# Parcel locker delivery robot

**Who needs it, and why**
We fit out one customer's business park. Parcels arrive at the gatehouse, and a self-driving locker vehicle shall take them to the buildings, where people open their own compartment with a code.

**Volume and price**
- 20 a year, at no more than €45,000 each
- One-off tooling under €10,000 in total

**Carrying**
- 100 kg of parcels
- At least 10 locked compartments; three or more take a carton 450 wide, 350 deep and 400 mm high, and none opens less than 100 mm high
- Every opening lies 450 to 1,650 mm above ground
- Doors stay locked without power; staff can then open them by key
- A locked door withstands a 300 N pull, an open one 150 N at its free edge

**The site**
- Length up to 1,800 mm, height 1,900 mm, empty mass 350 kg
- Gates are 1,250 mm wide, wheels included; it turns round within 2 m
- 10% ramps fully loaded, and sloped cable covers 25 mm high with all wheels on the ground
- At least 5 km/h; stops within 1.2 m on the level
- 8 hours between charges
- Outdoors all year, in rain, -10 to 35 °C
- People sit on low ledges: 800 N, 65 mm in from the edge

**Safety and service**
- Can be stopped from either end, and pushed aside when dead
- Below 60 V DC throughout
- Battery and computer are changed on site with hand tools; nothing lifted then exceeds 30 kg

**Our navigation**
- It uses a 16-line laser scanner, 103 mm across and 72 mm high, with a 15° view above and below level. Its foot has a 1/4-20 UNC thread and holes for two 4 mm dowels 88.9 mm apart
- The robot must notice people all round it

The designer's answer:

## Loads the site puts on it

The pieces add up to 337 kg, without cables and paint. I plan for the full 350 kg empty, so 450 kg loaded, or 4,410 N. Four cases size the robot: the 10% ramp, a hard stop, a person on a ledge, and hands on the doors.

## Thirteen lockers within arm's reach

1. **Two banks, back to back.** One bank across the full width would make lockers over 800 mm deep, with parcels out of reach at the back. With two, half the 930 mm width divides into an 18 mm door, 5.5 mm of seal, a 2 mm face frame, 415.5 mm of locker and 24 mm up to the middle, where cables rise between the banks.
2. **Two columns a side.** Each opening is 537 mm wide. Four large lockers open 460 mm high, three medium 271, four small 119 and two letter lockers 113. Openings lie between 550 and 1,490 mm above ground.

## Getting through the gate and round the corner

3. **Drive axle in the middle.** With it under one end, at the castors' place, the far end would sweep a 2.6 m circle. In the middle the robot turns within 1.64 m.
4. **The castors set the width.** Turned sideways, a castor reaches 380 + 58 + 115 = 553 mm from the centreline, beyond the skirt. That makes 1,106 mm in a 1,250 mm gate, so the body stays at 930.
5. **A bogie on each side.** Six wheels on a rigid frame would lift the drive wheels whenever the castors stand on a cable cover. So each drive wheel shares a rocking arm with a front castor. With the drive wheel 25 mm up and the castor's contact 420 mm ahead, the arm tilts 3.4° and the body 0.8° the other way: 4.2° of the 5° available.
6. **Arm and shaft.** The arm is a fork of two 10 mm steel plates, on flange bearings and a fixed 25 mm shaft. A hanger ties the shaft's outer end to the deck rail, so the shaft is held on both sides of the fork.

## Climbing, and stopping without tipping

7. **Motors.** The ramp takes 439 N and rolling about 88 N (2%), so 527 N x 0.2 m / 2 = 53 N m a wheel. A 1.6 N m motor through a 40:1 gearbox gives 57 N m after losses. At 75 rpm a 400 mm tyre runs 5.65 km/h.
8. **Gearbox on the axle.** It rides on the 25 mm live axle, and a torque arm with a rubber bush reaches the fork. The gearbox is thus never forced into line with the fork.
9. **Brakes.** A 2 N m spring brake on each motor holds 80 N m at the wheel: 800 N for the pair, against 439 N on the ramp. I estimate that the rear castors lift at 0.25 g with 100 kg high in the front lockers; without the ballast in the tail it would be 0.21 g. So the driver brakes at 0.15 g, which takes 0.84 m from full speed.

## A ledge that people will sit on

10. **Outriggers under the deck.** Four 30 x 30 x 2 tubes at each end carry it. All 800 N on one tube, 252 mm from its root, gives 201 N m / 1,815 mm³ = 111 MPa, of the steel's 235. With the front lockers full, I estimate that 860 N there would lift the rear castors: 860 x 0.517 = 445 N m about the bogies' pivots. At the very edge 764 N would do it, and the body would rock 8° onto its stops. So a 20 mm steel plate of 9.8 kg is welded into the tail's bumper bow, 822 mm behind the pivots. It adds 79 N m, which makes 900 N at the edge, and costs 12 N on the ramp. It ends short of the scanner, whose screw is reached from below.

## Seeing out of a closed body

11. **A scanner in a slot at each end.** One on the roof would look over whatever stands close to the body. The slots leave a blind patch beside the robot: the two views meet no nearer than 1.45 m from the centreline. Straight to the side, the bumper's top lets the scanner look only 2° down. Obliquely backward, its level part stands 8 mm above the middle of the scanner's window and hides low things. Four ultrasonic sensors a side and three an end watch close in.

## Doors that hold, and open without power

12. **Hidden hinges and a stay.** Doors turn on 8 mm pins in steel lugs between them. A slotted stay ends the swing at 100°. There, 150 N at the free edge pulls it with 150 x 599 / 87 = 1,030 N.
13. **Latches on a removable panel.** The bought solenoid latches lock without power, and a pull on the door runs in line with the claw's pivot. A key under each roof cap turns a bar that lifts the claws of one column or the other.

## Battery and electronics

14. **One 51.2 V, 50 Ah pack.** It holds 2.56 kWh; an assumed average of 250 W for 8 hours takes 2.0. Full, it stands at 58.4 V. It weighs 27 kg, and has a heater for winter.
15. **One sealed electronics box.** Its units sit on a finned heat sink with a fan below, and every lead ends in one of 15 keyed plugs.

## Made without tools of its own

The tooling limit rules out moulded covers and pressed doors at 20 robots a year. Sheet is laser cut, folded and welded; pieces are shared between ends and sides where possible.

- **Frame with its ballast, bogie arms, hatches, scanner brackets, lock panels:** S235, laser cut, folded or sawn, MIG welded, powder coated. Steel is cheap and welds well.
- **Covers, deck, lockers, doors, electronics box:** 5052 aluminium, 1.5 to 3 mm, laser cut, folded or rolled, mostly TIG welded. The deck weighs about 7.5 kg; in steel it would be 22.
- **Axles and hubs:** C45, turned and keyed; the pivot shaft is ground bar, tapped at both ends.
- **Pivot bosses, torque eyes, brake caps, centring cones:** turned.
- **Hinge lugs, stays, strikers:** 304, laser cut, since they stay bare and rub.
- **Release bars and their brackets:** S235, laser cut and zinc plated.
- **Scanner cradles and vent parts:** printed PA12, for shapes that sheet can't take.
- **Heat sink:** sawn from a stock extrusion.
- **Bought:** motors, gearboxes, brakes, bearings, castors, tyres, latches, battery, sensors, electrics.

Motor cables loop from the box to the arms. One trunk rises through the deck to a junction box under the roof.

## Order of assembly

1. Weld and coat the frame; fit rubber stops and pivot shaft.
2. Slide on each finished bogie, then its hanger; bolt on the rear castors.
3. Slide in the battery at the nose and the tested electronics box at the tail.
4. Lift in the gearmotors from below.
5. Fit hatches, bumpers, scanners, brows, skirts and deck.
6. Lower the banks over their cones and bolt them down; seal the seams.
7. Fit the lock panels, then the doors from the bottom up.
8. Screw on the roof and the stop buttons.

For service, battery and box leave the way they came, once the end's covers and hatch are off.

## Check against the brief

- **Price, tooling:** not costed. Folded sheet, shared pieces and bought running gear serve them.
- **Payload 100 kg:** met by the drive; shelves and locker floors to be tested.
- **Compartments:** met; 13, four for the large carton, lowest opening 113 mm.
- **Opening heights:** met, 550 to 1,490 mm.
- **Locked without power, key:** met.
- **300 N and 150 N on doors:** to be tested.
- **Length, height:** met, 1,635 mm over the sensors' screws and 1,687 over the aerial.
- **Mass:** the pieces add up to 337 kg with the ballast, which leaves 13 kg for cables, paint and the rocking beam; to be weighed with all three.
- **Gate, turning:** met, 1,106 mm and 1.64 m.
- **Ramp:** torque met, 53 N m a wheel of 133 at peak. Steadily the motors give 57, which 3% rolling would use up, so their heat on the longest ramp has to be worked out. Missed on packed snow. The drive wheels carry only about a third of the weight and need a friction of about 0.4, so packed snow may stop it. The route must leave out snowy ramps, where it could slide; are they cleared in winter?
- **Cable covers:** missed when it crosses at an angle: the body stands on two pivots and two rear castors, so a wheel may lift. When both sides cross together all wheels stay down, 4.2° of 5°. The rear castors must share a cross beam that rocks about its middle; its pivot, its stops and its effect on sideways tipping have to be worked out.
- **Speed:** met on dry, level ground, 5.65 km/h.
- **Stopping:** 0.84 m on level, dry ground, once it brakes. That leaves 0.36 m, or 0.23 s, for sensors and relay, whose delay is still to be added up. It needs a friction of about 0.5 under the drive wheels, so wet ground and snow are to be tested, as is tipping. The spring brakes alone give about 0.18 g loaded and 0.23 g empty. But they close 1.2 s late, 1.9 m on if the driver fails: a speed monitor, which it still lacks, must close them at once when the robot doesn't slow. The rear castors lift at 0.25 g with 100 kg high in front, and later when empty, since nothing heavy then stands up there. Downhill the braking force must stay capped, so the distance grows. A 10% ramp leaves 0.05 g, so the computer keeps to 5.65 x √(0.05/0.15) = 3.26 km/h there, to stop in 0.84 m; tests set its limits on wet ground and snow before the robot meets people.
- **8 hours:** not shown. Driving on the level takes 88 N x 1.57 m/s = 138 W at the wheels, and the electrics up to about 150 W: nonstop, 2.3 of 2.56 kWh before losses. The day's driving time and the losses must be settled before release; above 320 W on average it must drive less, as a second pack's 27 kg would break the mass limit. In frost to be tested.
- **Rain, temperature:** to be tested.
- **Ledge:** the tubes hold; the deck between them is to be tested. With the front lockers full, I estimate that the ballast holds the rear castors down up to 1,010 N there and 900 N at the very edge; to be tested too.
- **Stop at either end:** met, by a button on each end wall, 1,212 mm up.
- **Pushing when dead:** a standby pack releases the brakes while a button is held; effort to be tested.
- **Below 60 V:** 58.4 V with a full pack; the peak while braking on a full pack is to be tested. Should it reach 60 V, the driver needs a braking resistor.
- **Service:** met; the heaviest lift is the battery with its two steel straps, about 28.6 kg, and hand tools suffice.
- **Scanner:** mounting met; all-round view to be tested. As low things obliquely behind the scanners are hidden, the ultrasonic sensors' cover there must first be drawn out, and any gap given a sensor.

## Next

The rocking beam isn't yet in the model that follows, and holds up its release.

1. Work out and draw the rocking beam.
2. Settle the winter ramps and the day's driving time.
3. Add the speed monitor for the spring brakes, and draw out the ultrasonic sensors' cover.

design.py (build123d, millimetres) builds the pieces and their assembly, and ends with product, the parts list, where each made piece names the folder of its shop programs. Its other words: bodies: what moves as one, the first standing still; joins: how the copies of a body hold; joints: a tree, each at 0 in the pose drawn; stops: copies that meet at the end of a range; loops: pins that close a linkage; couples: gears, screws, belts and cables; rolls: how it runs on the floor; cables: drawn only; order: each copy with the way it comes from, and how far; show: about six seconds of the product at work; along: threaded on before the wire is fixed; carries: the load of its use; yearly: how many are made in a year; spec: the ratings, loads, sizes and flows of such a product; drives: what moves each axis; tools: tool points with their payload. Part 1 of 5:

FILE: design.py
"""Parcel locker robot: two banks of lockers on a six-wheeled base with a bogie on each side.

The origin is on the ground under the drive axle. The nose points to -x, and doors 08 to 13 face -y.
"""

import contextlib
import functools
import math

from build123d import *


# Outline of the base
HALF_W = 465
DECK_Z = 500
DECK_T = 2
SKIRT_Z = 125
COVER_T = 2
SEAM = 0.4
SLOT_X = 502  # the lidar slots run from here to nose and tail
SLOT_LOW, SLOT_HIGH = 383, 440
SLOPE_X = 668  # bumper top and brow open out from here, for the lidar's fan
BUMPER_FALL, BROW_RISE = 15, 10
CORNER_R = 70
NOSE_X, NOSE_VEE, NOSE_FLAT, NOSE_R = 815, 17, 46, 120
ARCH_R, ARCH_Z, ARCH_TOE = 193, 151, 6
COVER_FLANGE = 22
COVER_SCREW_Y = (-390, -130, 130, 390)
BUMPER_SCREW_Z, BROW_SCREW_Z = 396, 427
BOW_SCREW_Y, BOW_Z = 134, 155
SKIRT_SCREW_X, SKIRT_SCREW_Z = (-410, -250, 0, 250, 410), 480
STAY_X, STAY_SCREW_Z = 257, 150
CORNER_SCREW_Y, CORNER_SCREW_Z, CORNER_HOLE_Z, AIR_HOLE = 408, 470, 364, 5  # a screw in each corner of a brow, and a hole in the bumper under it

# Sensors and lamps
LIDAR_X, LIDAR_Z, LIDAR_D, LIDAR_H = 738, 343, 103, 72
LIDAR_PINS = [(0, -44.45), (0, 44.45)]  # VLP-16 foot: 1/4-20 UNC and two dowels 3.5 inches apart
LIDAR_TAPPED = 7.1
WELL_R, CRADLE_R, CRADLE_BASE = 66, 73, 13
WELL_SCREWS, CRADLE_EAR = (60, 154), 14  # through the bumper top into the cradle
CRADLE_PEGS, PEG_D, DOWEL_SUNK = [(-30, 0), (30, 0)], 8, 7
SONAR_D, SONAR_SCREWS, SONAR_DEEP = 18, 36, 24
SKIRT_SONAR_X, SKIRT_SONAR_Z = 202, 372
CORNER_SONAR_X, CORNER_SONAR_Z = 600, 361
FACET_SONAR_Y, FACET_SONAR_Z, TIP_SONAR_Z = 375, 336, 314
LAMP_L, LAMP_W, LAMP_H, LAMP_FOOT, LAMP_SCREWS = 234, 22, 11, 7, 214
LAMP_LEDS, LED_PITCH = 12, 14
LAMP_Y, LAMP_Z, MARKER_Z = 325, 245, 431
SERVICE_Y, SERVICE_Z = (-210, 90, 160, 230), 250  # charge socket, brake release, reset button and main switch in the tail
SPLITTER = (60, 24, 16)  # each cover is unplugged at one
NOSE_SPLITTER_Y, NOSE_SPLITTER_Z, SKIRT_SPLITTER_X, SKIRT_SPLITTER_Z = 240, 305, 320, 425

# Blind rivet nuts by thread: hole, head, head's height, length of the body, length of the thread at its far end
RIVET_NUT = {6: (9, 13, 1.5, 14, 6.5), 10: (13, 19, 2, 20, 10)}
NUT_HOLE, NUT_HEAD_D, NUT_HEAD = RIVET_NUT[6][:3]

# Frame
TUBE, TUBE_WALL, TUBE_R = 40, 3, 6
RAIL_Y = HALF_W - COVER_T - NUT_HEAD - TUBE / 2
RAIL_Z = DECK_Z - DECK_T - TUBE / 2
FRAME_Z = RAIL_Z - TUBE / 2
BULKHEAD_X, BULKHEAD_T, BULKHEAD_WING_Z, BULKHEAD_SILL = SLOT_X - COVER_T - NUT_HEAD, 3, 378, 200
CROSS_X = BULKHEAD_X - TUBE / 2
SPINE_Y, SPINE_T = 195, 4  # outer face of the side plates
SPINE_IN = SPINE_Y - SPINE_T
DRIVE_BAY = (-75, 285, 294)  # from x, to x, up to z
TORQUE_BAY = (-180, 175, 220)  # before it, for the torque arm: from x, up to z there, up to z at the drive bay
CLIP_T, CLIP_SCREW = 1.2, 8  # wall of a cable clip, and from its cable to its screw
CLIPS = {7: ((-450, 250), (-250, 250), (100, 370), (330, 370), (482, 250)), 12: ((-420, 285), (-220, 285), (100, 410), (330, 410))}  # x and z, by the cable's diameter
BRACKET_T, BRACKET_W, BRACKET_H, BRACKET_TIP, BRACKET_L = 3, 190, 48, 16, 280
HATCH_Z, HATCH_FLANGE, HATCH_PLAY = 308, 22, 2  # its play to each side plate, and to the cross tube over it
HATCH_SCREW_Y, HATCH_SCREW_Z, EAR_EDGE = 177, (335, (SLOT_LOW + SLOT_HIGH) / 2), 12  # the upper heads lie between the flanges of bumper and brow
BUFFER_Y, BUFFER_Z, BUFFER_SQUEEZE = 115, 350, 1
OUTRIGGER, OUTRIGGER_WALL, OUTRIGGER_R = 30, 2, 4
OUTRIGGERS = {"Long": (110, 280), "Short": (290, 225)}  # y and length
BROW_BRACKET_X, BROW_BRACKET_H, BROW_BRACKET_TAB = 570, 36, 30
BOW_Y, BOW_FRONT_Y, BOW_H = 175, 90, 40
BALLAST_L, BALLAST_T = 180, 20  # it ends short of the tail lidar's screw, which is reached from below
STAY_W, STAY_WEB_X, STAY_FOOT_X = 36, 283, (305, 330)
TRAY_Z, TRAY_H = 216, 30
RUNNER_Y, RUNNER_STOP_X, RUNNER_STOP_H = 75, 780, 5
BOX_TRAY_X, BOX_TRAY_Z, BOX_TRAY_EDGE = (-50, 382), 310, 20
CONE_Y, BANK_BOLT_Y = (100, 330), (130, 380)
CONE_D, CONE_TIP, CONE_H, CONE_LAND = 22, 13, 14, 4

# Bogies
PIVOT_X, PIVOT_Z = -233, 161
BOGIE_SWING = (8, -5)  # until the front and the rear tube meet their stops
SHAFT_D = 25
SHAFT_HALF = HALF_W - COVER_T
SHAFT_TAPPED, SHAFT_DRILLED = 22, 29.5
ARM_T, ARM_OUT, ARM_IN = 10, 455, 220  # outer faces of the two plates of an arm
FORK_W = ARM_OUT - ARM_IN - 2 * ARM_T
FORK_Y = (ARM_OUT + ARM_IN) / 2
ARM_NOSE, ARM_TOP = -566, 321
DROP_OUT = 30
STOP_Y, STOP_D, STOP_H = 252, 40, 30
STOP_LUG_W, STOP_LUG_H, STOP_LUG_L = 72, 55, 82
HANGER_W, HANGER_WAIST, HANGER_T, HANGER_SCREWS, HANGER_SCREW_Y = 170, 36, 4, 130, RAIL_Y - 7
BOSS_D, BOSS_BORE, BOSS_COLLAR, BOSS_OUT, BOSS_IN, BOSS_SCREW = 40, 25.25, 50, 22, 34, 24

# Flanged bearing unit UCF205
UCF_SIDE, UCF_BOLTS, UCF_FLANGE, UCF_HUB, UCF_HUB_D = 95, 70, 14, 27, 68
UCF_SEAT, UCF_MIDDLE, UCF_RING, UCF_TALL, GRUB_L = 52, 16, 33.7, 35.8, 5

# Drive wheels, tyre 4.00-8
WHEEL_D, WHEEL_W, WHEEL_Y = 400, 100, 355
AXLE_Z = WHEEL_D / 2
SHOULDER_RIBS, WALL_RINGS, WALL_RING = 120, (147, 155), (2.5, 0.8)  # the raised rings on a tyre's wall: radii; width and height
RIM_D, RIM_W, RIM_FLANGE_D, RIM_T, RIM_PCD = 202, 62, 224, 3, 100
RIM_BOLTS, VALVE_R, VALVE_Z, BEAD_D, BEAD_SQUEEZE = 160, 86, 14, 197, 1
HUB_D, HUB_FLANGE_D, HUB_FLANGE_T, HUB_PILOT, HUB_L, HUB_SCREW = 50, 124, 12, 10, 40, 26
DISC_D, DISC_T, DISC_BORE, DISC_HOLES, DISC_SPACER = 203, 2, 60, 176, 50  # the pale disc on the outside of each wheel
AXLE_D, AXLE_OUT, AXLE_IN = SHAFT_D - 0.02, ARM_OUT - ARM_T + 3, 96
KEY_B, KEY_H, KEY_L, KEY_SINK, KEY_RISE = 8, 7, 40, 4, 3.3  # DIN 6885 A
HUB_KEY_Y, GEAR_KEY_Y = 337, 170

# Gearmotor
RATIO = 40
GEAR_BOLTS, GEAR_BODY, GEAR_W, GEAR_MID, GEAR_NECK, GEAR_COLLAR = 72, 96, 100, 55, 115, 14
TORQUE_ARM, TORQUE_ARM_T, TORQUE_ARM_GAP, TORQUE_ARM_DIP = 150, 4, 7, 22.5  # it dips, to pass under the battery's tray
TORQUE_AT = (-TORQUE_ARM * math.cos(math.radians(TORQUE_ARM_DIP)), AXLE_Z - TORQUE_ARM * math.sin(math.radians(TORQUE_ARM_DIP)))
TORQUE_SHELL, TORQUE_SLEEVE = (25, 22, 35), (16, 10.1, 40)  # the bonded bush's outer and inner tube: outside, bore, length
EYE_D, EYE_SPIGOT = 38, 34
SLEEVE_END = TORQUE_SLEEVE[2] - TORQUE_ARM_T - TORQUE_ARM_GAP  # from the gearbox's face, as are the eye's ends
EYE_ENDS = [SLEEVE_END - (TORQUE_SLEEVE[2] + s * TORQUE_SHELL[2]) / 2 for s in (1, -1)]
GEAR_Y = ARM_IN - TORQUE_ARM_GAP - TORQUE_ARM_T
MOTOR_SIDE, MOTOR_L, MOTOR_PCD, MOTOR_PILOT, MOTOR_SHAFT, MOTOR_TAIL, MOTOR_FLANGE_T = 80, 95, 90, 70, 19, 10, 8
BRAKE_D, BRAKE_L, BRAKE_PCD = 76, 37, 66
ENCODER_D, ENCODER_L, ENCODER_SCREWS = 54, 20, 46
CAP_D, CAP_BORE, CAP_ROOM, CAP_LAP, CAP_END = 88, MOTOR_SIDE + 0.1, BRAKE_D + 2, 19, 3
CAP_DEEP, CAP_SCREW_Z, CAP_RING_Z, CAP_RING = BRAKE_L + ENCODER_L + 2, MOTOR_L - 13, MOTOR_L - 6, (77, 2)
CAP_RELIEF, CAP_RELIEF_W, CAP_RAMP = 0.6, 5, 1.5  # in the cap's bore, round its screw holes

# Castors
CASTOR_X, CASTOR_Y, CASTOR_Z = 478, 380, 266
CASTOR_D, CASTOR_W, CASTOR_TRAIL, CASTOR_RIM = 230, 65, 58, 124
CASTOR_PLATE, CASTOR_BOLTS, CASTOR_PLATE_T = (175, 140), (140, 105), 5
CASTOR_HUB, CASTOR_LEG, CASTOR_EYE = 76, 5, 34
CASTOR_RIM_BOLTS, CASTOR_WALL_RING = (76, 8), 84  # pitch circle and number; radius
CASTOR_TURNS = (22, 10, -28, -14)  # front left, front right, rear left, rear right
CASTOR_DROP = CASTOR_Z - CASTOR_D / 2
ARM_TUBES = ((-460, CASTOR_Z + ARM_T + TUBE / 2), (226, 275))  # the front one lies on the castor's seat
BEAM_X = (CASTOR_X - CASTOR_BOLTS[0] / 2, CASTOR_X + CASTOR_BOLTS[0] / 2)
BEAM_Z, BEAM_HALF, BEAM_ACCESS = CASTOR_Z + TUBE / 2, 452, 18
BEAM_DRAIN, BEAM_DRAIN_Y = 8, (-290, 0, 290)

# Battery and electronics box
BATTERY, BATTERY_SOCKET, BATTERY_HANDLE = (360, 300, 228), (-100, 69), (130, 40, 45)  # the socket's y and z; the handle's width, reach and z
BATTERY_X = BULKHEAD_T + STOP_H - BUFFER_SQUEEZE + BATTERY[0] / 2 - BULKHEAD_X
FOAM_T, FOAM_SET = 6, 4  # pads and seals, free and squeezed
STRAP_X, STRAP_W, STRAP_T, STRAP_SCREW_Y, PAD_Y = 100, 40, 3, 171, 125
STRAP_SCREWS = [(a * STRAP_X, b * STRAP_SCREW_Y) for a in (-1, 1) for b in (-1, 1)]
BOX, BOX_X, BOX_T, BOX_LIP, BOX_SEAL = (450, 320, 105), 180, 2, 23, 10
MOUNT_D, MOUNT_H = 20, 30
BOX_MOUNTS = [(x, s * y) for x, y in ((-208, 70), (182, 138)) for s in (-1, 1)]
BOX_Z = BOX_TRAY_Z + MOUNT_H
LID_SCREWS = [(x, s * (BOX[1] / 2 + 15)) for x in (-180, -60, 60, 180) for s in (-1, 1)] + [(s * (BOX[0] / 2 + 15), y) for y in (-75, 75) for s in (-1, 1)]
SINK_X, SINK_H, SINK_BASE, FIN_T, FIN_PITCH, FINS = (-195, 168), 25, 4, 3, 12, 26
UNIT_SEAL, BOX_BREATHER_Z = (7, 4.5, 1), 70  # a bonded seal fits between two fins: outside, bore, thickness
FAN, FAN_T, FAN_BORE, FAN_SCREWS, FAN_X = 120, 25, 116, 105, 166
PORT_PITCH, PORT_Z = 36, (30, 70)
PORTS = {  # the sockets in the box's rear wall: place along the wall in pitches, row, and the way that the plug's cable leaves
    "nose": (-3.5, 0, (0, -1, 0)), "left power": (-2.5, 0, (0, 0, -1)), "left signal": (-1.5, 0, (0, 0, -1)), "service": (-0.5, 0, (0, 0, -1)),
    "charge": (0.5, 0, (0, 0, -1)), "right signal": (1.5, 0, (0, 0, -1)), "right power": (2.5, 0, (0, 0, -1)), "nose lidar": (3.5, 0, (0, 1, 0)),
    "battery": (-3, 1, (0, -1, 0)), "left skirt": (-2, 1, (0, 0, 1)), "tail lidar": (-1, 1, (0, 0, -1)), "cabinet": (0, 1, (0, 0, 1)),
    "tail": (1, 1, (0, 0, -1)), "right skirt": (2, 1, (0, 0, 1)), "fan": (3, 1, (0, 0, -1)),
}
SPIGOT_H, PLUG_ELBOW, PLUG_ARM = 13, 32, 26
GLANDS, GLAND_IN = {20: (25, 27, 6.5, 13), 12: (15, 21, 5, 7)}, 8  # by thread: spanner, height, height of the hexagon, bore
UNITS = {  # size, and places on the box's floor; their screws fall between the heat sink's fins
    "Motor driver": ((90, 208, 35), (123, -48)),
    "Contactor": ((60, 34, 55), (35, -12)),
    "Fuse block": ((90, 26, 35), (33, 24)),
    "Computer": ((170, 112, 50), (-110, -96)),
    "Router": ((100, 70, 30), (-145, 72)),
    "Lidar interface": ((84, 66, 26), (-153, 0), (-65, 0)),
    "Converter 24 V": ((90, 55, 32), (27, -60)),
    "Converter 12 V": ((90, 55, 32), (27, -120)),
    "Safety relay": ((100, 23, 55), (118, 72)),
    "Release battery": ((146, 32, 52), (-120, 132)),
    "Brake relay": ((56, 34, 45), (-13, 132)),
    "Charge relay": ((60, 34, 45), (52, 132)),
    "Inertial unit": ((40, 40, 20), (110, 132)),
}
BOARD_T, STANDOFF_H, BOARD_HOLE = 1.6, 8, 3.2
FUSE_BOARD, FUSE_BOARD_HOLES, FUSE_BOARD_AT = (140, 66), (130, 56), (-15, 78)
FUSE_OUTLETS, FUSE_INLET, FUSE_BUS, FUSE_CONTROL = [(17 * (k - 3), 21) for k in range(7)], (-46, -23), (48, -25), (15, -25)  # plugs on the fuse board
LOCK_INLET, LOCK_PLUGS = (0, 70), [(-27, y) for y in (-54, -18, 18)] + [(27, y) for y in (-54, -18, 18, 54)]  # plugs on the lock board
LOCK_BOARD, LOCK_BOARD_HOLES, LOCK_BOARD_Z = (68, 160), (13, 80), 624

# Cabinet; a bank is described with its doors toward -y
CAB_X, ROOF_Z = 630, 1565
WALL_T, SHELF_T = 2, 1.5
WALL_TOP = ROOF_Z - WALL_T
CABINET_H = ROOF_Z - DECK_Z
INSIDE_X = CAB_X - WALL_T
STILE_X = 614
SEAMS = (522, 1027, 1343, 1507)
SPLIT_SEAMS = (522, 1027, 1185, 1343, 1507)  # the column with four doors on the right side
COLUMNS = ((0, -1, SEAMS), (0, 1, SEAMS), (1, -1, SEAMS), (1, 1, SPLIT_SEAMS))  # bank, side, seams
DOOR_T, DOOR_DEEP, DOOR_GAP, DOOR_MEET = 1.5, 18, 3, 2
DOOR_UNDER, DOOR_OVER = 2.5, 5  # from a seam to the door above and below it; a door has 2.5 of end play
DOOR_W = STILE_X - DOOR_GAP - DOOR_MEET
DOOR_X = DOOR_MEET + DOOR_W / 2
DOOR_LIPS = (35, 30, 25)  # at the free edge, at the hinge, at top and bottom
HINGE_IN, PIN_D, PIN_L, PIN_UP, BUSH_D, DOOR_LIFT = 10, 8, 16, 7, 10, 6.5  # a door is lifted so far onto its lower pin
HINGE_X, HINGE_Y = STILE_X - DOOR_GAP - HINGE_IN, HALF_W - DOOR_DEEP / 2
DOOR_SWING = 100  # the stay ends it, ten degrees before the door would meet the stile
STAY_PIVOT, STAY_SHOE = 100, 260  # from the hinge, on the lug and on the door
STAY_REACH = math.sqrt(STAY_PIVOT ** 2 + STAY_SHOE ** 2 - 2 * STAY_PIVOT * STAY_SHOE * math.cos(math.radians(DOOR_SWING)))
DOOR_STAY_W, DOOR_STAY_T, SHOE_D, SHOE_H, SHOE_BLOCK = 14, 1.5, 6, 4, (40, 12)
STAY_PIN_HEAD, STAY_PIN_SHANK = (10, 0.8), 4
STAY_SHIM = (12, 6.1, 0.3)  # DIN 988, between the wave washer and the stay's slot: outside, bore, thickness
GASKET_T, GASKET_SET, GASKET_W, GASKET_WALL = 7.5, 5.5, 9, 0.5  # its height free, and behind a shut door
GASKET_UP, GASKET_DOWN = 18, 6.5  # its outer edge, from the seams below and above
FACE_Y = HALF_W - DOOR_DEEP - GASKET_SET  # front of the face frame
FACE_BACK = FACE_Y - WALL_T
SILL, LINTEL, SHELF_UP, WINDOW_X = 28, 17, 5, (48, 585)  # the windows and shelves, from the seams
BACK_Y, POST_X = 24, 38  # inside of the back wall, and half of the lock post
SHELF_EDGE = 18
WEEP_L, WEEP_H = 16, 4  # at each end of a sill
CEILING_Z = SEAMS[-1] + SHELF_UP
DIVIDER_H = CEILING_Z - DECK_Z - WALL_T
SHELF_L, SHELF_W = INSIDE_X - POST_X - SHELF_T, FACE_BACK - BACK_Y
TAB_X, TAB_W, TAB_L, TAB_HOLE = (-560, -190, 190, 560), 50, 22, 13  # roof tabs
LUG_T, LUG_L, LUG_FOOT, LUG_SCREWS, LUG_SCREW_Z = 3, 115, 17, (18, 36, STAY_PIVOT), 10  # from the hinge and the seam
LUG_NOSE, LUG_HEEL, SUNK_HEAD = 8, 10, 8  # round the pin, across and along the door; the head of a countersunk M4
EAVE_W, EAVE_H, EAVE_SEAL, EAVE_SCREW = 36, 20, (5, 17), 26  # from the end wall
ROOF_HOLE, ROOF_WASHER, WALL_HOLE = 8, (16, 5.3, 2), 7  # wide holes take up the error of the two welded banks
SEAM_STRIP_W = 44
LOCK_RAIL, LOCK_RAIL_WALL, LOCK_RAIL_Z = (30, 50), 4, (544, 1478)
PANEL_Z, PANEL_SCREW_X, PANEL_SCREW_Z = (521, 1506), 30, (532, 1487)
POST_T, POST_LAP, POST_CAP_L = 3, 7.5, 350  # foot and cap of the lock post
BAR_Y, BAR_Z, BAR_T, BAR_SPINE, BAR_JOURNAL, BAR_TURN = 67, (732, 1450), 4, 20, 14, 33  # the release bar, from the face frame
BAR_WING, BAR_WING_Z, BAR_FORK = 32, (-54, -38), (4, 14)
BAR_BRACKET_T, BAR_BRACKET_W, BAR_SCREWS, BAR_SCREW_Z = 2, 26, 13, 20
LATCH, LATCH_SCREWS, LATCH_SCREW_Y, CLAW_Y, CLAW_LIFT = (15, 58, 72), 56, 25, 35, 20
MOUTH_UNDER, MOUTH_FLARE = 3, (9, 4)  # the latch's floor, under the middle of the striker's tongue; length and drop of its ramp
LATCH_X = (LOCK_RAIL[0] + LATCH[0]) / 2
LEVER_TIP = (61.5, -41)  # of the latch's hand release
STRIKER_W, STRIKER_FOOT, STRIKER_T, STRIKER_UP, STRIKER_SCREWS = 12, 16, 3, 19, 16
SET_HOLE = 5.5  # for M4, where a part is set at assembly
STRIKER_BLOCK = (25, 60, DOOR_DEEP - 2 * DOOR_T)
STATION, STATION_BASE, STATION_LID, STATION_Z = (72, 80), 25, 41, 1212
STOP_COLLAR, STOP_BAND, STOP_NECK, STOP_MUSHROOM = (30, 12), 26, (31, 8), (38, 18)  # diameter and length
LABEL_FIELD = (52, 24, 0.5)  # sunk in each side of a stop button's lid
STATION_SCREWS, REAR_LIDS = (26, 56), {"Keypad": STATION[1] + 1, "Release button": 2 * (STATION[1] + 1)}  # how far under the rear stop button
BEACON_X, BEACON_D, BEACON_BASE, BEACON_H = -317, 108, 66, 121
AERIAL_AT, AERIAL_H, AERIAL_STUD = (120, 293), 122, 12
VENT_Y, VENT_SIDE, VENT_CAP, VENT_H, VENT_SCREWS = 345, 116, 140, 33, 84
THUMB_HEAD, THUMB_NECK = (30, 6), (18, 4)  # diameter and height
BREATHER_Y, KEY_LOCK_Y, KEY_LOCK_FLATS = 315, FACE_BACK - BAR_Y, 18  # under the vent's cap
HEADER_HOLE = (-36, 1535)
TRUNK_X, SOCKET_H, NECK_L = BOX_X + BOX[0] / 2 + PLUG_ELBOW, 24, 24
JUNCTION, JUNCTION_Y, JUNCTION_PITCH, JUNCTION_PLUG, TAMPER_Y, TAMPER_SCREWS = (40, 140, 30), -180, 28, 35, -285, 40  # on the left bank's post cap
BUSHING_D, BUSHING_X, BUSHING_Z = 30, 100, 1535  # in the back walls

# Clearance holes, the holes of clinch nuts and standoffs, and nylon sealing washers (outside, bore, thickness)
CLEAR = {3: 3.4, 4: 4.5, 5: 5.5, 6: 6.6, 8: 9, 10: 11, 12: 12.4, 20: 20.4}
CLINCH, STANDOFF_HOLE = {4: (5.4, 7.9), 5: (6.4, 8.7)}, {3: 4.2, 4: 7.1}
PITCH = {3: 0.5, 4: 0.7, 5: 0.8, 6: 1, 8: 1.25, 10: 1.5}
NYLON = {4: (9, 4.3, 0.8), 6: (12, 6.4, 1.6)}
SET_SCREW_L, WASHER_T = 10, 2
PILOT = 2.6  # for 3.5 mm tapping screws

SIDES = (-1, 1)  # left, right
X, Y, Z = Vector(1, 0, 0), Vector(0, 1, 0), Vector(0, 0, 1)
CUT = Mode.SUBTRACT


def sin(degrees):
    return math.sin(math.radians(degrees))


def cos(degrees):
    return math.cos(math.radians(degrees))


def tan(degrees):
    return math.tan(math.radians(degrees))


def seat(at, up, along=None):
    """A place whose z points up, and whose x points along."""
    up = Vector(up)
    return Location(Plane(at, along or (Y if abs(up.X) > 0.9 else X), up))


def corners(wide, high):
    return [(a * wide / 2, b * high / 2) for a in SIDES for b in SIDES]


def ring_of(diameter, count, start=0):
    return [(diameter / 2 * cos(start + 360 * k / count), diameter / 2 * sin(start + 360 * k / count)) for k in range(count)]


def outline(points):
    """A face through corners (x, y), or (x, y, radius) where they are rounded."""
    with BuildSketch() as face:
        with BuildLine():
            FilletPolyline(*[p[:2] for p in points], radius=[p[2] if len(p) > 2 else 0 for p in points], close=True)
        make_face()
    return face.sketch


def folded(points, t):
    """The section of a sheet whose middle runs through the points; its bends have one thickness as inside radius."""
    middle = [Vector(p) for p in points]
    ways = [(b - a).normalized() for a, b in zip(middle, middle[1:])]
    left, right = [], []
    for p, before, after in zip(middle, [ways[0], *ways], [*ways, ways[-1]]):
        out = Z.cross(before + after) * (t / 2 / (1 + before.dot(after)))
        turn = round(before.cross(after).Z, 6)
        left.append(((p + out).X, (p + out).Y, 0 if not turn else t if turn > 0 else 2 * t))
        right.append(((p - out).X, (p - out).Y, 0 if not turn else 2 * t if turn > 0 else t))
    return outline(left + right[::-1])


def along_x(section, start, end, mode=Mode.ADD):
    """Extrudes a section drawn in y and z."""
    extrude(Plane.YZ.offset(start) * section, amount=end - start, dir=X, mode=mode)


def along_y(section, start, end, mode=Mode.ADD):
    """Extrudes a section drawn in x and z."""
    extrude(Plane.XZ.offset(-start) * section, amount=end - start, dir=Y, mode=mode)


def along_z(section, start, end, mode=Mode.ADD):
    extrude(Plane.XY.offset(start) * section, amount=end - start, dir=Z, mode=mode)


def rectangle(x0, x1, y0, y1, r=0):
    return outline([(x0, y0, r), (x1, y0, r), (x1, y1, r), (x0, y1, r)])


def centred(wide, high, r=0):
    return rectangle(-wide / 2, wide / 2, -high / 2, high / 2, r)


def hexagon(flats):
    return outline(ring_of(flats / cos(30), 6))


def flatted(d, flats):
    """A circle with two flats."""
    with BuildSketch() as face:
        Circle(d / 2)
        Rectangle(flats, 2 * d, mode=Mode.INTERSECT)
    return face.sketch


def block(x0, x1, y0, y1, z0, z1, mode=Mode.ADD):
    with Locations(((x0 + x1) / 2, (y0 + y1) / 2, (z0 + z1) / 2)):
        Box(abs(x1 - x0), abs(y1 - y0), abs(z1 - z0), mode=mode)


def rounds(d, z0, z1, points=((0, 0),), mode=Mode.ADD):
    """Upright cylinders."""
    with Locations(*[(x, y, (z0 + z1) / 2) for x, y in points]):
        Cylinder(d / 2, abs(z1 - z0), mode=mode)


def pierce(d, places, length=16):
    """Holes along the z of each place, reaching equally far to both sides."""
    with Locations(*places):
        Cylinder(d / 2, length, mode=CUT)


def turned(points, mode=Mode.ADD):
    """Revolves corners (radius, z) about z."""
    revolve(Plane.XZ * outline(points), Axis.Z, mode=mode)


def square_tube(length, wide=TUBE, high=TUBE, wall=TUBE_WALL, r=TUBE_R):
    """A length of box section along y."""
    along_y(centred(wide, high, r), -length / 2, length / 2)
    along_y(centred(wide - 2 * wall, high - 2 * wall, max(r - wall, 0)), -length / 2, length / 2, CUT)


def pan(length, width, height, t):
    """A tray on z = 0, folded from one sheet."""
    for extrude_along, across, run in ((along_y, length, width), (along_x, width, length)):
        wall = (across - t) / 2
        extrude_along(folded([(-wall, height), (-wall, t / 2), (wall, t / 2), (wall, height)], t), 2 * t - run / 2, run / 2 - 2 * t)
        for s in SIDES:  # the walls meet at the corners
            extrude_along(rectangle(s * wall - t / 2, s * wall + t / 2, 2 * t, height), t + 0.2 - run / 2, run / 2 - t - 0.2)


# Covers of the base. The nose is described; the tail is the same, turned round.

def nose_line(inset=0, back=SLOT_X):
    """The nose in plan from its left side to its right, as corners with their radii."""
    side = HALF_W - inset
    half = [(-back, side, 0), (facet_x(side, inset), side, CORNER_R - inset), (inset - NOSE_X, NOSE_FLAT - inset * tan(NOSE_VEE / 2), NOSE_R - inset)]
    return [(x, -y, r) for x, y, r in half] + half[::-1]


def facet_x(y, inset=0):
    return (abs(y) - NOSE_FLAT) * tan(NOSE_VEE) + inset / cos(NOSE_VEE) - NOSE_X


def on_facet(y, z, upright=False):
    """A place on the outside of the nose, facing out."""
    out = Vector(-cos(NOSE_VEE), math.copysign(sin(NOSE_VEE), y), 0)
    return seat((facet_x(y), y, z), out, Z if upright else Z.cross(out))


def on_side(x, s, z):
    return seat((x, s * HALF_W, z), Y * s, X)


NOSE_SONARS = [on_side(-CORNER_SONAR_X, -1, CORNER_SONAR_Z), on_facet(-FACET_SONAR_Y, FACET_SONAR_Z), seat((-NOSE_X, 0, TIP_SONAR_Z), -X, -Y),
               on_facet(FACET_SONAR_Y, FACET_SONAR_Z), on_side(-CORNER_SONAR_X, 1, CORNER_SONAR_Z)]
NOSE_LAMPS = [on_facet(s * LAMP_Y, LAMP_Z, upright=True) for s in SIDES]
BOW_SCREWS = [on_facet(s * BOW_SCREW_Y, BOW_Z) for s in SIDES]
SERVICE = [on_facet(y, SERVICE_Z) for y in SERVICE_Y]
CORNER_SCREWS = [on_facet(s * CORNER_SCREW_Y, CORNER_SCREW_Z) for s in SIDES]


def on_bumper_top(x, y):
    """A place on the sloping top, from the lidar's axis."""
    return Pos(x - LIDAR_X, y, SLOT_LOW - (LIDAR_X - x - SLOPE_X) * tan(BUMPER_FALL)) * Rot(0, -BUMPER_FALL, 0)


CRADLE_SCREWS = [on_bumper_top(x, y) for x, y in corners(*WELL_SCREWS)]


def pair(places, apart):
    return [place * Pos(s * apart / 2, 0, 0) for place in places for s in SIDES]


def fitting_holes(sonars, lamps):
    pierce(SONAR_D + 0.6, sonars)
    pierce(CLEAR[3], pair(sonars, SONAR_SCREWS))
    pierce(PILOT, pair(lamps, LAMP_SCREWS))
    pierce(12, lamps)


def trimmed_sheet(points, plane, keep, t):
    """A sheet bent along corners (u, v, radius) of the plane, with square-cut edges where it leaves the solid keep."""
    with BuildLine(plane.offset(-2 * HALF_W)) as line:
        FilletPolyline(*[p[:2] for p in points], radius=[p[2] for p in points[1:-1]])
    skin = Shell.extrude(line.wire(), plane.z_dir * 4 * HALF_W)
    return Solid.thicken(Shell(skin.intersect(keep).faces()), -t)


def arch(x):
    return outline([(x - ARCH_R, 0), (x + ARCH_R, 0), (x + ARCH_R, ARCH_Z + ARCH_R, ARCH_R - 0.5), (x - ARCH_R, ARCH_Z + ARCH_R, ARCH_R - 0.5)])


BEYOND = NOSE_X + 20
BUMPER_LINE = [(-BEYOND, SLOT_LOW - (BEYOND - SLOPE_X) * tan(BUMPER_FALL), 0), (-SLOPE_X, SLOT_LOW, 2 * COVER_T)]
BROW_LINE = [(-BEYOND, SLOT_HIGH + (BEYOND - SLOPE_X) * tan(BROW_RISE), 0), (-SLOPE_X, SLOT_HIGH, 2 * COVER_T)]


@functools.cache
def inside_nose():
    with BuildPart() as room:
        along_z(outline(nose_line(COVER_T, SLOT_X - 10)), 0, DECK_Z)
    return room.part


def make_nose_bumper():
    with BuildPart() as side_view:
        along_y(outline([*BUMPER_LINE, (-SLOT_X, SLOT_LOW), (-SLOT_X, SKIRT_Z), (-BEYOND, SKIRT_Z)]), -2 * HALF_W, 2 * HALF_W)
        along_y(arch(-CASTOR_X), -2 * HALF_W, 2 * HALF_W, CUT)
        fillet(side_view.edges().filter_by(Axis.Y).group_by(Axis.Z)[0].sort_by(Axis.X)[-1], ARCH_TOE)
    wall = trimmed_sheet(nose_line(back=SLOT_X - 10), Plane.XY, side_view.part, COVER_T)
    with BuildPart() as bumper:
        add(wall)
        fitting_holes(NOSE_SONARS, NOSE_LAMPS)
        pierce(CLEAR[6], BOW_SCREWS)
        pierce(AIR_HOLE, [on_facet(s * CORNER_SCREW_Y, CORNER_HOLE_Z) for s in SIDES])
    return bumper.part


def make_tail_bumper():
    plain = make_nose_bumper()
    with BuildPart() as bumper:
        add(plain)
        pierce(CLEAR[20], SERVICE)
    return bumper.part


def make_bumper_top():
    sheet = trimmed_sheet([*BUMPER_LINE, (-SLOT_X, SLOT_LOW, COVER_T), (-SLOT_X, SLOT_LOW + COVER_FLANGE, 0)], Plane.XZ, inside_nose(), COVER_T)
    with BuildPart() as top:
        add(sheet)
        pierce(2 * WELL_R, [on_bumper_top(0, 0)])
        pierce(CLEAR[4], CRADLE_SCREWS)
        pierce(CLEAR[6], [seat((-SLOT_X, y, BUMPER_SCREW_Z), X) for y in COVER_SCREW_Y])
    return top.part


def make_brow():
    with BuildPart() as side_view:
        along_y(outline([*BROW_LINE, (-SLOT_X, SLOT_HIGH), (-SLOT_X, DECK_Z - DECK_T), (-BEYOND, DECK_Z - DECK_T)]), -2 * HALF_W, 2 * HALF_W)
    wall = trimmed_sheet(nose_line(back=SLOT_X - 10), Plane.XY, side_view.part, COVER_T)
    with BuildPart() as brow:
        add(wall)
        pierce(CLEAR[6] + 1, CORNER_SCREWS)
    return brow.part


def make_soffit():
    """Closes the brow from below"""
    sheet = trimmed_sheet([*BROW_LINE, (-SLOT_X, SLOT_HIGH, COVER_T), (-SLOT_X, SLOT_HIGH - COVER_FLANGE, 0)], Plane.XZ, inside_nose(), -COVER_T)
    with BuildPart() as soffit:
        add(sheet)
        pierce(CLEAR[6], [seat((-SLOT_X, y, BROW_SCREW_Z), X) for y in COVER_SCREW_Y])
    return soffit.part


def make_side_skirt():
    """Symmetric about its own y = 0, so that one piece serves both sides."""
    on = lambda x, z: seat((x, 0, z), Y, X)
    with BuildPart() as skirt:
        along_y(rectangle(SEAM - SLOT_X, SLOT_X - SEAM, SKIRT_Z, DECK_Z - DECK_T), -COVER_T / 2, COVER_T / 2)
        for s in SIDES:
            along_y(arch(s * CASTOR_X), -COVER_T, COVER_T, CUT)
        fillet(skirt.edges().filter_by(Axis.Y).group_by(Axis.Z)[0], ARCH_TOE)
        fitting_holes([on(s * SKIRT_SONAR_X, SKIRT_SONAR_Z) for s in SIDES], [on(0, MARKER_Z)])
        pierce(CLEAR[6], [on(x, SKIRT_SCREW_Z) for x in SKIRT_SCREW_X] + [on(STAY_X, STAY_SCREW_Z)])
        pierce(CLEAR[10], [on(PIVOT_X, PIVOT_Z)])
    return skirt.part


def make_deck():
    nose = nose_line()[1:-1]
    with BuildPart() as deck:
        along_z(outline(nose + [(-x, -y, r) for x, y, r in nose]), 0, DECK_T)
        rounds(RIVET_NUT[10][1] + 2, 0, DECK_T, [(a * CROSS_X, b * y) for a in SIDES for b in SIDES for y in BANK_BOLT_Y], CUT)  # round the heads of the rivet nuts
        rounds(NUT_HEAD_D + 2, 0, DECK_T, [(0, s * y) for s in SIDES for y in CONE_Y], CUT)
        rounds(CLEAR[20], 0, DECK_T, [(TRUNK_X, 0)], CUT)
    return deck.part


def make_lidar_cradle():
    """The lidar's seat and the well round it; the bumper top is screwed on its four ears, and so props the bracket."""
    rim = SLOT_LOW - COVER_T / cos(BUMPER_FALL) - LIDAR_Z
    knee, wide = LIDAR_X - SLOPE_X, WELL_SCREWS[1] / 2 + CRADLE_EAR
    with BuildPart() as cradle:
        turned([(0, -CRADLE_BASE), (CRADLE_R - 2, -CRADLE_BASE), (CRADLE_R, 2 - CRADLE_BASE), (CRADLE_R, rim), (WELL_R, rim), (LIDAR_D / 2 + 3, 0), (0, 0)])
        for x, y in corners(*WELL_SCREWS):
            along_z(Pos(x + 2, y - math.copysign(4, y)) * centred(CRADLE_EAR, CRADLE_EAR + 8, 5), -CRADLE_BASE, rim)
        along_y(outline([(knee, rim), (knee, rim + 1), (-knee - 10, rim + 1), (-knee - 10, rim - (2 * knee + 10) * tan(BUMPER_FALL))]), -wide, wide, CUT)
        pierce(PILOT, [Pos(LIDAR_X, 0, -LIDAR_Z) * screw for screw in CRADLE_SCREWS], 30)
        block(LIDAR_D / 2, CRADLE_R, -8, 8, 0, rim, CUT)  # way for the cable
        rounds(7, -CRADLE_BASE, 0, mode=CUT)
        rounds(4.2, -DOWEL_SUNK, 0, LIDAR_PINS, CUT)
        rounds(PEG_D, -CRADLE_BASE - BRACKET_T, -CRADLE_BASE, CRADLE_PEGS)
        chamfer(cradle.edges().group_by(Axis.Z)[0], 0.8)
    return cradle.part


# Cabinet

def door_height(low, high):
    return high - low - DOOR_UNDER - DOOR_OVER


def latch_z(low, high):
    return (low + DOOR_UNDER + high - DOOR_OVER) / 2 + STRIKER_UP


DOOR_ROWS = {"Large": SEAMS[0:2], "Medium": SEAMS[1:3], "Small": SEAMS[2:4], "Letter": SPLIT_SEAMS[1:3]}
DOOR_HEIGHTS = {size: door_height(*row) for size, row in DOOR_ROWS.items()}


def door(height):
    """A pan. Its face is z = 0 and its hinge is at +x; it is turned over for the other column."""
    with BuildPart() as leaf:
        pan(DOOR_W, height, DOOR_DEEP, DOOR_T)
        for d, x in ((BUSH_D, HINGE_X), (CLEAR[4], HINGE_X - STAY_SHOE)):  # the lower hole for the stay's screw drains the door
            pierce(d, [seat((x - DOOR_X, s * height / 2, DOOR_DEEP / 2), Y) for s in SIDES], 4 * DOOR_T)
    return leaf.part


def make_large_door():
    return door(DOOR_HEIGHTS["Large"])


def make_medium_door():
    return door(DOOR_HEIGHTS["Medium"])


def make_small_door():
    return door(DOOR_HEIGHTS["Small"])


def make_letter_door():
    return door(DOOR_HEIGHTS["Letter"])


def door_lip(height):
    """The door's return lips, as one frame welded into the pan: no punch reaches under them"""
    x, y, (free, hinged, level), t = DOOR_W / 2, height / 2, DOOR_LIPS, DOOR_T
    web = x - hinged + t / 2  # it closes the hinged edge into a box, which carries a push on the open door up to the stay
    with BuildPart() as lip:
        along_z(centred(DOOR_W - 2 * t, height - 2 * t, 1), 0, t)
        along_z(outline([(free - x, level - y, 3), (web + 2 * t, level - y), (web + 2 * t, y - level), (free - x, y - level, 3)]), 0, t, CUT)
        along_y(folded([(web + 3 * t, t / 2), (web, t / 2), (web, 2 * t - DOOR_DEEP)], t), level + 2 - y, y - level - 2)
        rounds(SET_HOLE, 0, t, [(LATCH_X - DOOR_X, s * STRIKER_SCREWS / 2) for s in SIDES], CUT)
    return lip.part


def make_large_door_lip():
    return door_lip(DOOR_HEIGHTS["Large"])


def make_medium_door_lip():
    return door_lip(DOOR_HEIGHTS["Medium"])


def make_small_door_lip():
    return door_lip(DOOR_HEIGHTS["Small"])


def make_letter_door_lip():
    return door_lip(DOOR_HEIGHTS["Letter"])


def door_gasket(height):
    """A hollow seal, stuck on the door's lips and drawn squeezed by a quarter, as it sits; it runs above the hinge lug and clear of the door's heel"""
    half, r = (height + DOOR_UNDER + DOOR_OVER - GASKET_UP - GASKET_DOWN - GASKET_W) / 2, GASKET_W / 2
    x0, x1 = 2.5 + r - DOOR_W / 2, WINDOW_X[1] + 1.5 + r - DOOR_X
    middle, across = rectangle(x0, x1, -half, half, r + 2).wire(), Plane.YZ * Pos(half, 0)
    with BuildPart() as gasket:
        for wall, mode in ((0, Mode.ADD), (GASKET_WALL, CUT)):
            side, top = r - wall, GASKET_SET + 0.2 - wall
            sweep(across * outline([(-side, wall), (side, wall), (side, top, side - 1.5), (-side, top, side - 1.5)]), middle, mode=mode)
        pierce(1.5, [seat((0, half - r, 1.8), Y)], 3)  # it breathes through this
    return gasket.part


def make_large_gasket():
    return door_gasket(DOOR_HEIGHTS["Large"])


def make_medium_gasket():
    return door_gasket(DOOR_HEIGHTS["Medium"])


def make_small_gasket():
    return door_gasket(DOOR_HEIGHTS["Small"])


def make_letter_gasket():
    return door_gasket(DOOR_HEIGHTS["Letter"])


def make_striker():
    """The latch's claw drops through the window of its tongue; its wide holes let it be set to the latch."""
    mouth = GASKET_SET + WALL_T
    with BuildPart() as striker:
        along_x(folded([(STRIKER_T / 2, -STRIKER_SCREWS), (STRIKER_T / 2, STRIKER_UP), (mouth + 20, STRIKER_UP)], STRIKER_T), -STRIKER_W / 2, STRIKER_W / 2)
        along_y(rectangle(-STRIKER_FOOT / 2, STRIKER_FOOT / 2, -STRIKER_SCREWS, STRIKER_UP - 2 * STRIKER_T, 1.5), 0, STRIKER_T)
        along_z(rectangle(-3, 3, mouth + 2, mouth + 15, 1), STRIKER_UP - STRIKER_T, STRIKER_UP + STRIKER_T, CUT)
        pierce(SET_HOLE, [seat((0, 0, s * STRIKER_SCREWS / 2), Y) for s in SIDES])
    return striker.part


def make_striker_block():
    """Fills the door between face and lip, so that both carry the striker's pull"""
    wide, long, deep = STRIKER_BLOCK
    with BuildPart() as packing:
        along_z(centred(wide, long), 0, deep)
        rounds(4, 0, deep, [(0, s * STRIKER_SCREWS / 2) for s in SIDES], CUT)
    return packing.part


def make_shoe_block():
    """Lies under the door's top edge, and takes the screw that runs in the stay"""
    long, side = SHOE_BLOCK
    with BuildPart() as nut:
        along_z(centred(long, side), -side, 0)
        rounds(4, -side, 0, mode=CUT)
    return nut.part


def make_door_stay():
    """Lies in the seam over its door. The end of its slot stops the door, and a wave washer on it keeps the door where it is let go"""
    w, slot = DOOR_STAY_W / 2, SHOE_D / 2 + 0.2
    start, end = STAY_SHOE - STAY_PIVOT - SHOE_D, STAY_REACH + SHOE_D / 2
    with BuildPart() as stay:
        along_z(rectangle(-w, end + 8, -w, w, w - 1), 0, DOOR_STAY_T)
        rounds(2 * slot, 0, DOOR_STAY_T, mode=CUT)
        with BuildSketch():
            with Locations(((start + end) / 2, 0)):
                SlotOverall(end - start, 2 * slot)
        extrude(amount=DOOR_STAY_T, mode=CUT)
    return stay.part


DOOR_STAY_Z = NYLON[6][2] - DOOR_OVER  # its underside, from the seam
STAY_PIN_NECK = 0.2 - DOOR_STAY_Z - LUG_T / 2


def make_stay_pin():
    """Carries the stay under the hinge lug, whose underside is z = 0; it is plug welded from above"""
    (head, high), shank, neck = STAY_PIN_HEAD, STAY_PIN_SHANK / 2, STAY_PIN_NECK
    with BuildPart() as pin:
        turned([(0, LUG_T), (shank - 0.3, LUG_T), (shank, LUG_T - 0.3), (shank, 0), (SHOE_D / 2, 0), (SHOE_D / 2, -neck), (head / 2, -neck), (head / 2, -neck - high), (0, -neck - high)])
    return pin.part


def end_wall(s):
    """The wall at one end of a bank, folded round into the stile beside the doors."""
    wall, stile = s * (CAB_X - WALL_T / 2), WALL_T / 2 - HALF_W
    with BuildPart() as end:
        along_z(folded([(wall, -SEAM), (wall, stile), (s * STILE_X, stile)], WALL_T), DECK_Z, WALL_TOP)
        pierce(WALL_HOLE, [seat((wall, -STATION_SCREWS[0] / 2, STATION_Z + k * STATION_SCREWS[1] / 2), X) for k in SIDES])
        pierce(22, [seat((wall, 0, STATION_Z), X)])  # half of the hole round the cable gland
    return end.part


def make_left_end_wall():
    return end_wall(-1)


def make_right_end_wall():
    return end_wall(1)


def make_bank_floor():
    """Folded up into the sill under the doors; rain from the door seams leaves by a weep at each end of the bend."""
    front, z = WALL_T / 2 - HALF_W, WALL_T / 2
    with BuildPart() as floor:
        along_x(folded([(3 - BACK_Y, z), (front, z), (front, SEAMS[0] - DECK_Z - 2)], WALL_T), SEAM - STILE_X, STILE_X - SEAM)
        block(-INSIDE_X, INSIDE_X, 6 * WALL_T - HALF_W, 3 - BACK_Y, 0, WALL_T)
        for s in SIDES:
            block(s * (STILE_X - WEEP_L), s * STILE_X, -HALF_W, 6 * WALL_T - HALF_W, 0, WEEP_H, CUT)
        rounds(CLEAR[10], 0, WALL_T, [(s * CROSS_X, -y) for s in SIDES for y in BANK_BOLT_Y], CUT)
        rounds(CONE_D + 0.6, 0, WALL_T, [(0, -y) for y in CONE_Y], CUT)
    return floor.part


def roof_tabs(face, t):
    """Tabs on the top edge of the upright sheet whose front is y = -face, folded back to carry the roof."""
    y, z = t / 2 - face, WALL_TOP - t / 2
    for x in TAB_X:
        along_x(folded([(y, WALL_TOP - 10), (y, z), (TAB_L - face, z)], t), x - TAB_W / 2, x + TAB_W / 2)
    rounds(CLINCH[5][0], WALL_TOP - t, WALL_TOP, [(x, TAB_HOLE - face) for x in TAB_X], CUT)


def make_back_wall():
    """Cables rise in the gap between the back walls of the two banks"""
    with BuildPart() as wall:
        block(-INSIDE_X, INSIDE_X, -BACK_Y, SHELF_T - BACK_Y, DECK_Z + WALL_T, WALL_TOP - FOAM_SET)
        roof_tabs(BACK_Y, SHELF_T)
        pierce(BUSHING_D, [seat((s * BUSHING_X, -BACK_Y, BUSHING_Z), Y) for s in SIDES])
    return wall.part


def rows(bank):
    """Side, lower and upper seam of each locker in a bank."""
    return [(s, *row) for _, s, seams in COLUMNS[2 * bank:2 * bank + 2] for row in zip(seams, seams[1:])]


def lug_screws(s, seam):
    return [seat((s * (HINGE_X - x), -FACE_Y, seam + LUG_SCREW_Z), -Y) for x in LUG_SCREWS]


def frame_screws(bank):
    return [screw for _, s, seams in COLUMNS[2 * bank:2 * bank + 2] for seam in seams for screw in lug_screws(s, seam)]


def face_frame(bank):
    """The doors' gaskets close on it and on the lock panel in its middle."""
    with BuildPart() as frame:
        block(-INSIDE_X, INSIDE_X, -FACE_Y, -FACE_BACK, DECK_Z + WALL_T, WALL_TOP - FOAM_SET)
        roof_tabs(FACE_Y, WALL_T)
        for s, low, high in rows(bank):
            along_y(rectangle(s * WINDOW_X[0], s * WINDOW_X[1], low + SILL, high - LINTEL, 4), -FACE_Y, -FACE_BACK, CUT)
        along_y(rectangle(-POST_X, POST_X, *PANEL_Z, 2), -FACE_Y, -FACE_BACK, CUT)
        pierce(CLINCH[4][0], frame_screws(bank))
    return frame.part


def make_six_door_frame():
    return face_frame(0)


def make_seven_door_frame():
    return face_frame(1)


PANEL_SCREWS = [[seat((s * PANEL_SCREW_X, -FACE_Y, z), -Y) for s in SIDES] for z in PANEL_SCREW_Z]  # at its foot, and at its top

def lock_panel(bank):
    """With the rail, latches, release bar and board on its back, it comes out forward once the bank's doors are open"""
    with BuildPart() as panel:
        along_y(rectangle(SEAM - POST_X, POST_X - SEAM, PANEL_Z[0] + SEAM, PANEL_Z[1] - SEAM, 2), -FACE_Y, -FACE_BACK)
        for s, low, high in rows(bank):  # clears the striker's tongue and its screws' heads
            along_y(Pos(s * LATCH_X, latch_z(low, high)) * rectangle(-STRIKER_W / 2 - 2.5, STRIKER_W / 2 + 2.5, -STRIKER_UP - 14, 2.5 + DOOR_LIFT, 2), -FACE_Y, -FACE_BACK, CUT)
        pierce(SET_HOLE, PANEL_SCREWS[0] + PANEL_SCREWS[1])
    return panel.part


def make_six_door_panel():
    return lock_panel(0)


def make_seven_door_panel():
    return lock_panel(1)


def make_post_foot():
    """Welded between the dividers, behind the lock panel's lower end"""
    with BuildPart() as foot:
        block(-POST_X, POST_X, -FACE_BACK, POST_T - FACE_BACK, DECK_Z + WALL_T, PANEL_SCREW_Z[0] + POST_LAP)
        pierce(CLINCH[4][0], PANEL_SCREWS[0])
    return foot.part


JUNCTION_SCREWS = [(0, s * (JUNCTION[1] / 2 + 7)) for s in SIDES]
POST_CAP_SCREWS = [(x, y + JUNCTION_Y) for x, y in JUNCTION_SCREWS] + [(s * TAMPER_SCREWS / 2, TAMPER_Y) for s in SIDES]


def make_post_cap():
    """Roofs the latches and their board, and holds the lock panel's upper end; air and leads pass behind it"""
    y, z = POST_T / 2 - FACE_BACK, CEILING_Z - POST_T / 2
    with BuildPart() as cap:
        along_x(folded([(y, PANEL_SCREW_Z[1] - POST_LAP), (y, z), (POST_CAP_L - FACE_BACK, z)], POST_T), -POST_X, POST_X)
        pierce(CLINCH[4][0], PANEL_SCREWS[1] + [Pos(x, y, z) for x, y in POST_CAP_SCREWS])
        pierce(BAR_JOURNAL, [Pos(0, -KEY_LOCK_Y, z)])
    return cap.part


def release_bar(bank):
    """The key turns it one way to open a bank's left doors without power, and the other way for its right ones"""
    (low, high), (slot, deep), t = BAR_Z, BAR_FORK, BAR_T / 2
    with BuildPart() as bar:
        block(-BAR_SPINE / 2, BAR_SPINE / 2, -t, t, low, high - 0.5)
        block(-BAR_JOURNAL / 2, BAR_JOURNAL / 2, -t, t, low - 10, high + deep)
        block(-slot / 2 - 0.1, slot / 2 + 0.1, -t, t, high + 4, high + deep, CUT)  # for the lock's tail
        for s, *row in rows(bank):
            block(0, s * BAR_WING, -t, t, *(latch_z(*row) + z for z in BAR_WING_Z))
    return bar.part


def make_six_door_bar():
    return release_bar(0)


def make_seven_door_bar():
    return release_bar(1)


def make_bar_bracket():
    """The release bar turns in it at its origin; its foot is screwed on the lock rail"""
    t = BAR_BRACKET_T
    foot = LOCK_RAIL[1] + t / 2 - BAR_Y
    with BuildPart() as bracket:
        along_x(folded([(BAR_BRACKET_W / 2, t / 2), (foot, t / 2), (foot, BAR_SCREW_Z + 6)], t), -BAR_BRACKET_W / 2, BAR_BRACKET_W / 2)
        rounds(BAR_JOURNAL + 1, 0, t, mode=CUT)
        pierce(CLEAR[3], [seat((s * BAR_SCREWS / 2, foot, BAR_SCREW_Z), Y) for s in SIDES], 2 * t)
    return bracket.part


BAR_BRACKETS = [Pos(0, -KEY_LOCK_Y, z) * Rot(0, turn, 0) for z, turn in zip(BAR_Z, (180, 0))]
BAR_BRACKET_SCREWS = [[at * seat((s * BAR_SCREWS / 2, LOCK_RAIL[1] + BAR_BRACKET_T - BAR_Y, BAR_SCREW_Z), Y) for s in SIDES] for at in BAR_BRACKETS]


def make_divider():
    """One side of the lock post"""
    t = SHELF_T
    with BuildPart() as divider:
        along_z(folded([(t / 2, -FACE_BACK), (t / 2, -BACK_Y - t / 2), (-16, -BACK_Y - t / 2)], t), -DIVIDER_H / 2, DIVIDER_H / 2)
    return divider.part


def make_shelf():
    """Fitted with its edges down; the top one of each column is its ceiling."""
    with BuildPart() as shelf:
        pan(SHELF_L, SHELF_W, SHELF_EDGE, SHELF_T)
    return shelf.part


def make_eave():
    """Carries the roof's seal along an end wall, which is its x = 0; its top is z = 0"""
    t = WALL_T
    with BuildPart() as eave:
        along_y(folded([(t / 2, -EAVE_H), (t / 2, -t / 2), (EAVE_W, -t / 2)], t), -SHELF_W / 2, SHELF_W / 2)
        rounds(CLINCH[5][0], -t, 0, [(EAVE_SCREW, 0)], CUT)
    return eave.part


def make_seam_strip():
    """Bedded in MS polymer behind the seam of the two banks; its top carries the roof's seal across the gap, like an eave"""
    t, top = WALL_T, WALL_TOP - FOAM_SET
    with BuildPart() as strip:
        along_y(folded([(t / 2, DECK_Z + t), (t / 2, top - t / 2), (EAVE_W, top - t / 2)], t), -SEAM_STRIP_W / 2, SEAM_STRIP_W / 2)
        pierce(CLINCH[4][0], [seat((0, y, STATION_Z + z), X) for y, z in corners(*STATION_SCREWS)])
        pierce(22, [seat((0, 0, STATION_Z), X)])
    return strip.part


def make_right_hinge_lug():
    """Lies in the seam between two doors, with their pin at its origin. Countersunk screws centre its foot on the face frame's nuts, so that it can't slip"""
    back = HINGE_Y - FACE_Y - LUG_T / 2
    with BuildPart() as lug:
        along_x(folded([(-LUG_NOSE, 0), (back, 0), (back, LUG_FOOT)], LUG_T), -LUG_L, -LUG_HEEL)
        along_z(outline([(-LUG_HEEL, -LUG_NOSE), (LUG_HEEL, -LUG_NOSE, 4), (LUG_HEEL, LUG_NOSE, 4), (-LUG_HEEL, LUG_NOSE)]), -LUG_T / 2, LUG_T / 2)
        pierce(PIN_D + 0.1, [Pos()])
        pierce(STAY_PIN_SHANK + 0.1, [Pos(-STAY_PIVOT, 0, 0)], 2 * LUG_T)
        with Locations(*[seat((-x, back - LUG_T / 2, LUG_SCREW_Z), -Y) for x in LUG_SCREWS]):
            CounterSinkHole(CLEAR[4] / 2, SUNK_HEAD / 2, LUG_T, 90)
    return lug.part


def make_left_hinge_lug():
    right = make_right_hinge_lug()
    with BuildPart() as lug:
        add(right)
        mirror(about=Plane.YZ, mode=Mode.REPLACE)
    return lug.part


LATCH_LEVELS = sorted({latch_z(*row) for seams in (SEAMS, SPLIT_SEAMS) for row in zip(seams, seams[1:])})


def make_lock_rail():
    """Carries the latches on its sides, and the release bar and the lock board on its back; its front is y = 0."""
    (wide, deep), t = LOCK_RAIL, LOCK_RAIL_WALL
    with BuildPart() as rail:
        along_z(rectangle(-wide / 2, wide / 2, 0, deep, TUBE_R), *LOCK_RAIL_Z)
        along_z(rectangle(t - wide / 2, wide / 2 - t, t, deep - t, TUBE_R - t), *LOCK_RAIL_Z, CUT)
        pierce(4, [seat((0, LATCH_SCREW_Y, z + s * LATCH_SCREWS / 2), X) for z in LATCH_LEVELS for s in SIDES], wide)
        pierce(3, [Pos(0, FACE_BACK, 0) * screw for screws in BAR_BRACKET_SCREWS for screw in screws])
        pierce(3, [seat((x, deep, LOCK_BOARD_Z + z), Y) for x, z in corners(*LOCK_BOARD_HOLES)])
    return rail.part


EAVE_SCREWS = corners(2 * (INSIDE_X - EAVE_SCREW), 2 * BACK_Y + SHELF_W)
ROOF_SCREWS = [(x, s * (face - TAB_HOLE)) for s in SIDES for face in (FACE_Y, BACK_Y) for x in TAB_X] + EAVE_SCREWS
